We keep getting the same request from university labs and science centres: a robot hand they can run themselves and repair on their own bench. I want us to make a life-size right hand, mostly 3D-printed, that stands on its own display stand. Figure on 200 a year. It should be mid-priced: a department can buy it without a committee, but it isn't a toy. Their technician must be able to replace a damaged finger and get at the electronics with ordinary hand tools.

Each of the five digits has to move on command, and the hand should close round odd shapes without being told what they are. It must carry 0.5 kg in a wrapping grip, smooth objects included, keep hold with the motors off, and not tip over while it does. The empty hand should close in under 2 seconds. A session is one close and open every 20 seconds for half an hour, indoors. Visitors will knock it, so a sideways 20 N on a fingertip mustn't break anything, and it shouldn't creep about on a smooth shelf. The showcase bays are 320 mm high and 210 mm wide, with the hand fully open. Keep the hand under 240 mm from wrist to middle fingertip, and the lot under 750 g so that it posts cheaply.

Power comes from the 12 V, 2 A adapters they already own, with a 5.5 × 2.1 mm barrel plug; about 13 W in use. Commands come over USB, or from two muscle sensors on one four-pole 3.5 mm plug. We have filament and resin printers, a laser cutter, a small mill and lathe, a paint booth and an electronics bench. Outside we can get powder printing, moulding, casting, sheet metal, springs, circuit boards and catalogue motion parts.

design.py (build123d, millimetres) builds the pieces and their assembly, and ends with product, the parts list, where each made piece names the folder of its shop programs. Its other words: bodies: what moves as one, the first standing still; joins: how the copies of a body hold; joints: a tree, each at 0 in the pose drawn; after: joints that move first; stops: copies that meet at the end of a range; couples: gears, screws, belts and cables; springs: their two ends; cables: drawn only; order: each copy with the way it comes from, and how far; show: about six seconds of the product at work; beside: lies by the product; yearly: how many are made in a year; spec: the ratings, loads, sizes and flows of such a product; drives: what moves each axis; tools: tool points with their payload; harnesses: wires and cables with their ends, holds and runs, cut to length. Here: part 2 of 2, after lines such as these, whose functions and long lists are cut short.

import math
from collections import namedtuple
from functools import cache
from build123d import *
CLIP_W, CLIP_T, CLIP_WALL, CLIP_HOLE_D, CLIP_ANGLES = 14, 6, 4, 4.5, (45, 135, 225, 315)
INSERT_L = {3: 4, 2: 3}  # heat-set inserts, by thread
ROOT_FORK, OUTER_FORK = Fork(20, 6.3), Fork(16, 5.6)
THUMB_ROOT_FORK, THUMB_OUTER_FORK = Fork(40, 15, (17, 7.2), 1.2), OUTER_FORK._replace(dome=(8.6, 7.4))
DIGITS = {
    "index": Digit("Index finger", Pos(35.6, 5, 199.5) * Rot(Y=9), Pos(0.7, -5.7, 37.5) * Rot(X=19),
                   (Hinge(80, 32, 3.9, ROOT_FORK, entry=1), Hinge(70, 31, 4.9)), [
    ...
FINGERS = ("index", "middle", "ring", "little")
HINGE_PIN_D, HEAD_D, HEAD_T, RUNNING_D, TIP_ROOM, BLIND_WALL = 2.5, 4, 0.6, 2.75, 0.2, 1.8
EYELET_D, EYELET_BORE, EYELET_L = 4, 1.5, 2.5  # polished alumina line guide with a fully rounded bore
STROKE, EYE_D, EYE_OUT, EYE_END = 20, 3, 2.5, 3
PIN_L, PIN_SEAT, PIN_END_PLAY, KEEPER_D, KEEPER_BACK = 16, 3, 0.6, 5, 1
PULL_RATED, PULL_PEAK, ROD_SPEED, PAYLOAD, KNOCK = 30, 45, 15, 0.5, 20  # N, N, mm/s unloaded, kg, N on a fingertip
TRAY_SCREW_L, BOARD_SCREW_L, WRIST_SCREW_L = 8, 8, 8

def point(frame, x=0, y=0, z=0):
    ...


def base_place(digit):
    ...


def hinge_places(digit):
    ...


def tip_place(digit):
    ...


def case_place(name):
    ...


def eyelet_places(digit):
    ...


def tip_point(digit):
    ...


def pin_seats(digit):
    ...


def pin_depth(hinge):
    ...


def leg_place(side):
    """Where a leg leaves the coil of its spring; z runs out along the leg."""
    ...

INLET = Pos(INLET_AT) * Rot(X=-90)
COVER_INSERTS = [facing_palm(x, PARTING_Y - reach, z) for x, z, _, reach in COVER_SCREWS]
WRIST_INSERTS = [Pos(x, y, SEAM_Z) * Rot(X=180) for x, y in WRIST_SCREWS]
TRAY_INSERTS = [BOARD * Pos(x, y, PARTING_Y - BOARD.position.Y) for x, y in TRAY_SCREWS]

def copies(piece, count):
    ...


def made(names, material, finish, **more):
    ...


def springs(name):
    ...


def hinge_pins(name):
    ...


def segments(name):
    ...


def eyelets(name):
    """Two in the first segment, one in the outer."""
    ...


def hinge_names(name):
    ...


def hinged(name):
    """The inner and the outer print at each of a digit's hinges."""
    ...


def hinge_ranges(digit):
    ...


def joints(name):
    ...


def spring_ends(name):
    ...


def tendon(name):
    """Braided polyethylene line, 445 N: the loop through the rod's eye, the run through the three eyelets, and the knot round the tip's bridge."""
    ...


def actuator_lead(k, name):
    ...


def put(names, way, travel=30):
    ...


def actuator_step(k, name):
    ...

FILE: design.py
def digit_steps(name):
    """Each segment takes its eyelets and its spring. The spring's free leg goes into the inner link, the knuckle between the cheeks, and the pin through all."""
    digit = DIGITS[name]
    guides = [put([copy], Plane(place).z_dir, 10) for copy, place in zip(eyelets(name), eyelet_places(digit))]
    coils = [put([copy], -Plane(place).z_dir, 20) for copy, place in zip(springs(name), (base_place(digit), tip_place(digit)))]
    pins = [put([copy], Plane(seat).z_dir, pin_depth(hinge) + 2) for copy, seat, hinge in zip(hinge_pins(name), pin_seats(digit), digit.hinges)]
    homes = [put([group], -Plane(place * leg_place(-1)).z_dir, 15)
             | ({"turn": {"at": place.position, "axis": Plane(place).x_dir, "angle": -hinge.bend}} if digit.closed else {})
             for group, place, hinge in zip((f"@{name} digit", f"@{name} tip"), hinge_places(digit), digit.hinges)]
    base, tip = segments(name)
    return [{"group": f"{name} tip", "steps": [{"put": [tip]}, guides[2], coils[1]]},
            {"group": f"{name} digit", "steps": [{"put": [base]}, *guides[:2], homes[1], pins[1], coils[0]]}, homes[0], pins[0]]


BACK, FRONT, BELOW = [0, 1, 0], [0, -1, 0], [0, 0, -1]
WHITE, GRIP_COAT = "#f2f0ec plastic", "#f2f0ec paint"
ACTUATOR = "Actuonix PQ12-63-12-P linear actuator 12 V 0.21 A, 63:1 gears and lead screw, 45 N, 20 mm stroke, with potentiometer"
INSERTS = copies("Insert M3", len(COVER_INSERTS + WRIST_INSERTS + TRAY_INSERTS))
IN_COVER, IN_WRIST, IN_PALM = INSERTS[:9], INSERTS[9:13], INSERTS[13:]

product = {
    "name": "Ada 3D-printed robot hand on a stand",
    "yearly": 200,
    "pieces": {
        **made(["Palm"], "PETG", GRIP_COAT),
        **made([f"{digit.label} {part}" for digit in DIGITS.values() for part in ("base", "tip")], "PA12", GRIP_COAT),
        **made(["Return spring", "Thumb root spring", "Thumb outer spring"], "spring steel", "phosphated steel", flexible=True),
        **made(["Back cover", "Lower tray", "Upper tray"], "ABS", WHITE),
        **made(["Stand"], "PLA", WHITE),
        **made(["Base disc"], "rubber", "black rubber"),
        **made(["Foot clip"], "PETG", WHITE),
        **made(["Control board"], "FR4", "green plastic"),
        "Actuator case": {"bought": ACTUATOR, "finish": "black plastic", "grams": 16},
        "Actuator rod": {"bought": ACTUATOR, "finish": "black plastic", "grams": 2},
        "Tendon eyelet": {"bought": f"ceramic eyelet {EYELET_D} x {EYELET_BORE} x {EYELET_L}, polished alumina", "material": "ceramic", "finish": WHITE, "grams": 0.1},
        **{name: {"bought": f"knurled hinge pin {HINGE_PIN_D} x {fork.pin}, flat head lacquered white", "material": "stainless steel 304", "finish": GRIP_COAT}
           for name, fork in (("Knuckle pin", ROOT_FORK), ("Thumb root pin", THUMB_ROOT_FORK), ("Outer hinge pin", OUTER_FORK))},
        "Lug pin": {"bought": f"ISO2338 {EYE_D}x{PIN_L}"},
        "Insert M2": {"bought": f"INSERT M2x{INSERT_L[2]}"},
        "Insert M3": {"bought": f"INSERT M3x{INSERT_L[3]}"},
        "Board screw": {"bought": f"ISO4762 M2x{BOARD_SCREW_L}", "finish": "blackened steel"},
        **{name: {"bought": f"ISO4762 M3x{length}", "finish": "blackened steel"} for name, length in (
            ("Tray screw", TRAY_SCREW_L), ("Wrist screw", WRIST_SCREW_L), ("Short cover screw", 8), ("Cover screw", 12), ("Long cover screw", 20))},
        "Power socket": {"bought": "JACK 5.5x2.1"},
        "Socket nut": {"bought": "ISO4035 M8x1"},
    },
    "bodies": {
        "palm": ["Palm-1"],
        **{f"{name} rod": [f"Actuator rod-{k}"] for k, name in enumerate(DIGITS, 1)},
        **{f"{name} base": [segments(name)[0], springs(name)[0], hinge_pins(name)[1], *eyelets(name)[:2]] for name in DIGITS},
        **{f"{name} tip": [segments(name)[1], springs(name)[1], *eyelets(name)[2:]] for name in DIGITS},
    },
    "joins": [
        *([insert, "Back cover-1", "press"] for insert in IN_COVER),
        *([insert, "Palm-1", "press"] for insert in IN_PALM + IN_WRIST),
        *([insert, "Lower tray-1", "press"] for insert in copies("Insert M2", 4)),
        # The eyelets are set in epoxy
        *([eyelet, segments(name)[k // 2], "glue"] for name in DIGITS for k, eyelet in enumerate(eyelets(name))),
        *([pin, inner, "press"] for name in DIGITS for pin, (inner, _) in zip(hinge_pins(name), hinged(name))),
        ["Base disc-1", "Stand-1", "glue"],
    ],
    "joints": [joint for name in DIGITS for joint in joints(name)],
    "stops": [{"joint": joint, "at": end, "between": pair}
              for name, digit in DIGITS.items() for joint, ends, pair in zip(hinge_names(name), hinge_ranges(digit), hinged(name)) for end in ends],
    "springs": [spring for name in DIGITS for spring in spring_ends(name)],
    # One tendon curls both hinges fully in 18 of the stroke; the other 2 take up the settling of line and knots.
    "couples": [{"follows": joint, "drive": name, "ratio": hinge.bend / STROKE, "cable": True}
                for name, digit in DIGITS.items() for joint, hinge in zip(hinge_names(name), digit.hinges)],
    "drives": [{"joint": name, "by": [f"Actuator case-{k}", f"Actuator rod-{k}"], "rated": PULL_RATED, "peak": PULL_PEAK, "speed": ROD_SPEED}
               for k, name in enumerate(DIGITS, 1)],
    # The four fingers share the payload of a wrapping grip; evenly
    "tools": [{"on": segments(name)[1], "at": tip_point(DIGITS[name]), "payload_kg": PAYLOAD / len(FINGERS)} for name in FINGERS],
    # Rails: +12V, 1.1 A at most, from an outside 2 A adapter through the power socket, the power lead, J6, fuse F1 and diode D1;
    #   +5V, 60 mA, from the 500 mA regulator U7, for the controller U6, the USB bridge U8, the potentiometers and the muscle sensors;
    #   the sensors' share goes through the limiter U11, which passes 150 mA at most into a short in jack J8, and cuts it off after 10 ms.
    # Motors: actuators 1 to 5 (index to little finger, then thumb; 0.21 A stalled) from bridges U1 to U5, by their flat leads in J1 to J5.
    #   Shunts R5 to R9 show the controller each motor's current: it switches a stalled motor off, and its watchdog stops all if it hangs.
    # Sensors: each rod's potentiometer comes back by the same lead to the controller's ADC; two muscle sensors by jack J8; commands by USB, J7.
    # There is no brake and no stop button: each lead screw holds 25 N of pull, and pulling the barrel plug cuts the drives.
    "cables": [cord for name in DIGITS for cord in tendon(name)],
    "harnesses": [
        *(actuator_lead(k, name) for k, name in enumerate(DIGITS, 1)),
        {"name": "Power lead", "after": "Tray screw-2",
         "ends": {"board": {"board": "Control board-1", "ref": "J6"},
                  "inlet": {"on": "Power socket-1", "by": "solder", "at": point(INLET, 3.25, 0, -11), "out": [1, 0, 0], "row": [0, 0, 1], "pitch": 2}},
         "runs": [["inlet", 58, [-5, 12, 90], [-3, 11, 84], [6, 11, 82], [12, 17, 82], [18, 21, 87], "board"]],
         "wires": [["VIN", "inlet.1", "board.1", "AWG24 silicone red", 1.1], ["GND", "inlet.2", "board.2", "AWG24 silicone black", 1.1]]},
    ],
    "order": [
        {"put": ["Palm-1"]},
        put(IN_PALM, BACK),
        put(IN_WRIST, BELOW),
        # Each tendon is tied to its rod first, and knotted taut at the tip once its digit is pinned, with the rod out; not listed
        *(actuator_step(k, name) for k, name in enumerate(DIGITS, 1)),
        *(put([f"Lug pin-{k}"], Plane(case_place(name)).y_dir) for k, name in enumerate(DIGITS, 1)),
        {"group": "controller", "steps": [
            {"put": ["Lower tray-1"]},
            put(copies("Insert M2", 4), BACK),
            put(["Control board-1"], BACK),
            put(["Upper tray-1"], BACK),
            put(copies("Board screw", 4), BACK)]},
        put(["@controller"], BACK, 45),
        put(copies("Tray screw", 2), BACK),
        *(step for name in FINGERS for step in digit_steps(name)),
        {"group": "cover", "steps": [
            {"put": ["Back cover-1"]},
            put(IN_COVER, FRONT),
            put(["Power socket-1"], BACK),
            put(["Socket nut-1"], FRONT)]},
        put(["@cover"], BACK, 45),
        put(copies("Short cover screw", 2) + copies("Cover screw", 3) + copies("Long cover screw", 4), FRONT),
        *digit_steps("thumb"),
        put(["Stand-1"], BELOW),
        put(copies("Wrist screw", 4), BELOW, 90),
        put(["Base disc-1"], BELOW),
        *(put([f"Foot clip-{k}"], Plane(Rot(Z=angle)).x_dir) for k, angle in enumerate(CLIP_ANGLES, 1)),
    ],
    "beside": copies("Foot clip", 4),  # without the exhibitor's screws, which suit the shelf
    "show": [
        {"move": {"thumb": -STROKE}, "seconds": 1.4},
        {"move": dict.fromkeys(FINGERS, STROKE), "seconds": 1.6},
        {"move": {"index": 0}, "seconds": 1.4},
        {"move": dict.fromkeys(FINGERS, 0), "seconds": 1.4},
        {"move": {"thumb": -6, "index": 12.9}, "seconds": 1.1},
        {"move": {"thumb": 0, "index": 0}, "seconds": 0.9},
    ],
    # 380 g of hand, and an estimated 140 g of stand, 45 g of disc and 12 g of clips. The loads are knocks along the first hinge, on the longest finger and the thumb.
    "spec": {"grams": 577, "volts": 12, "watts": 13,
             "loads": [{"on": segments(name)[1], "newtons": KNOCK, "way": Plane(DIGITS[name].root).x_dir, "at": tip_point(DIGITS[name])}
                       for name in ("middle", "thumb")]},
}
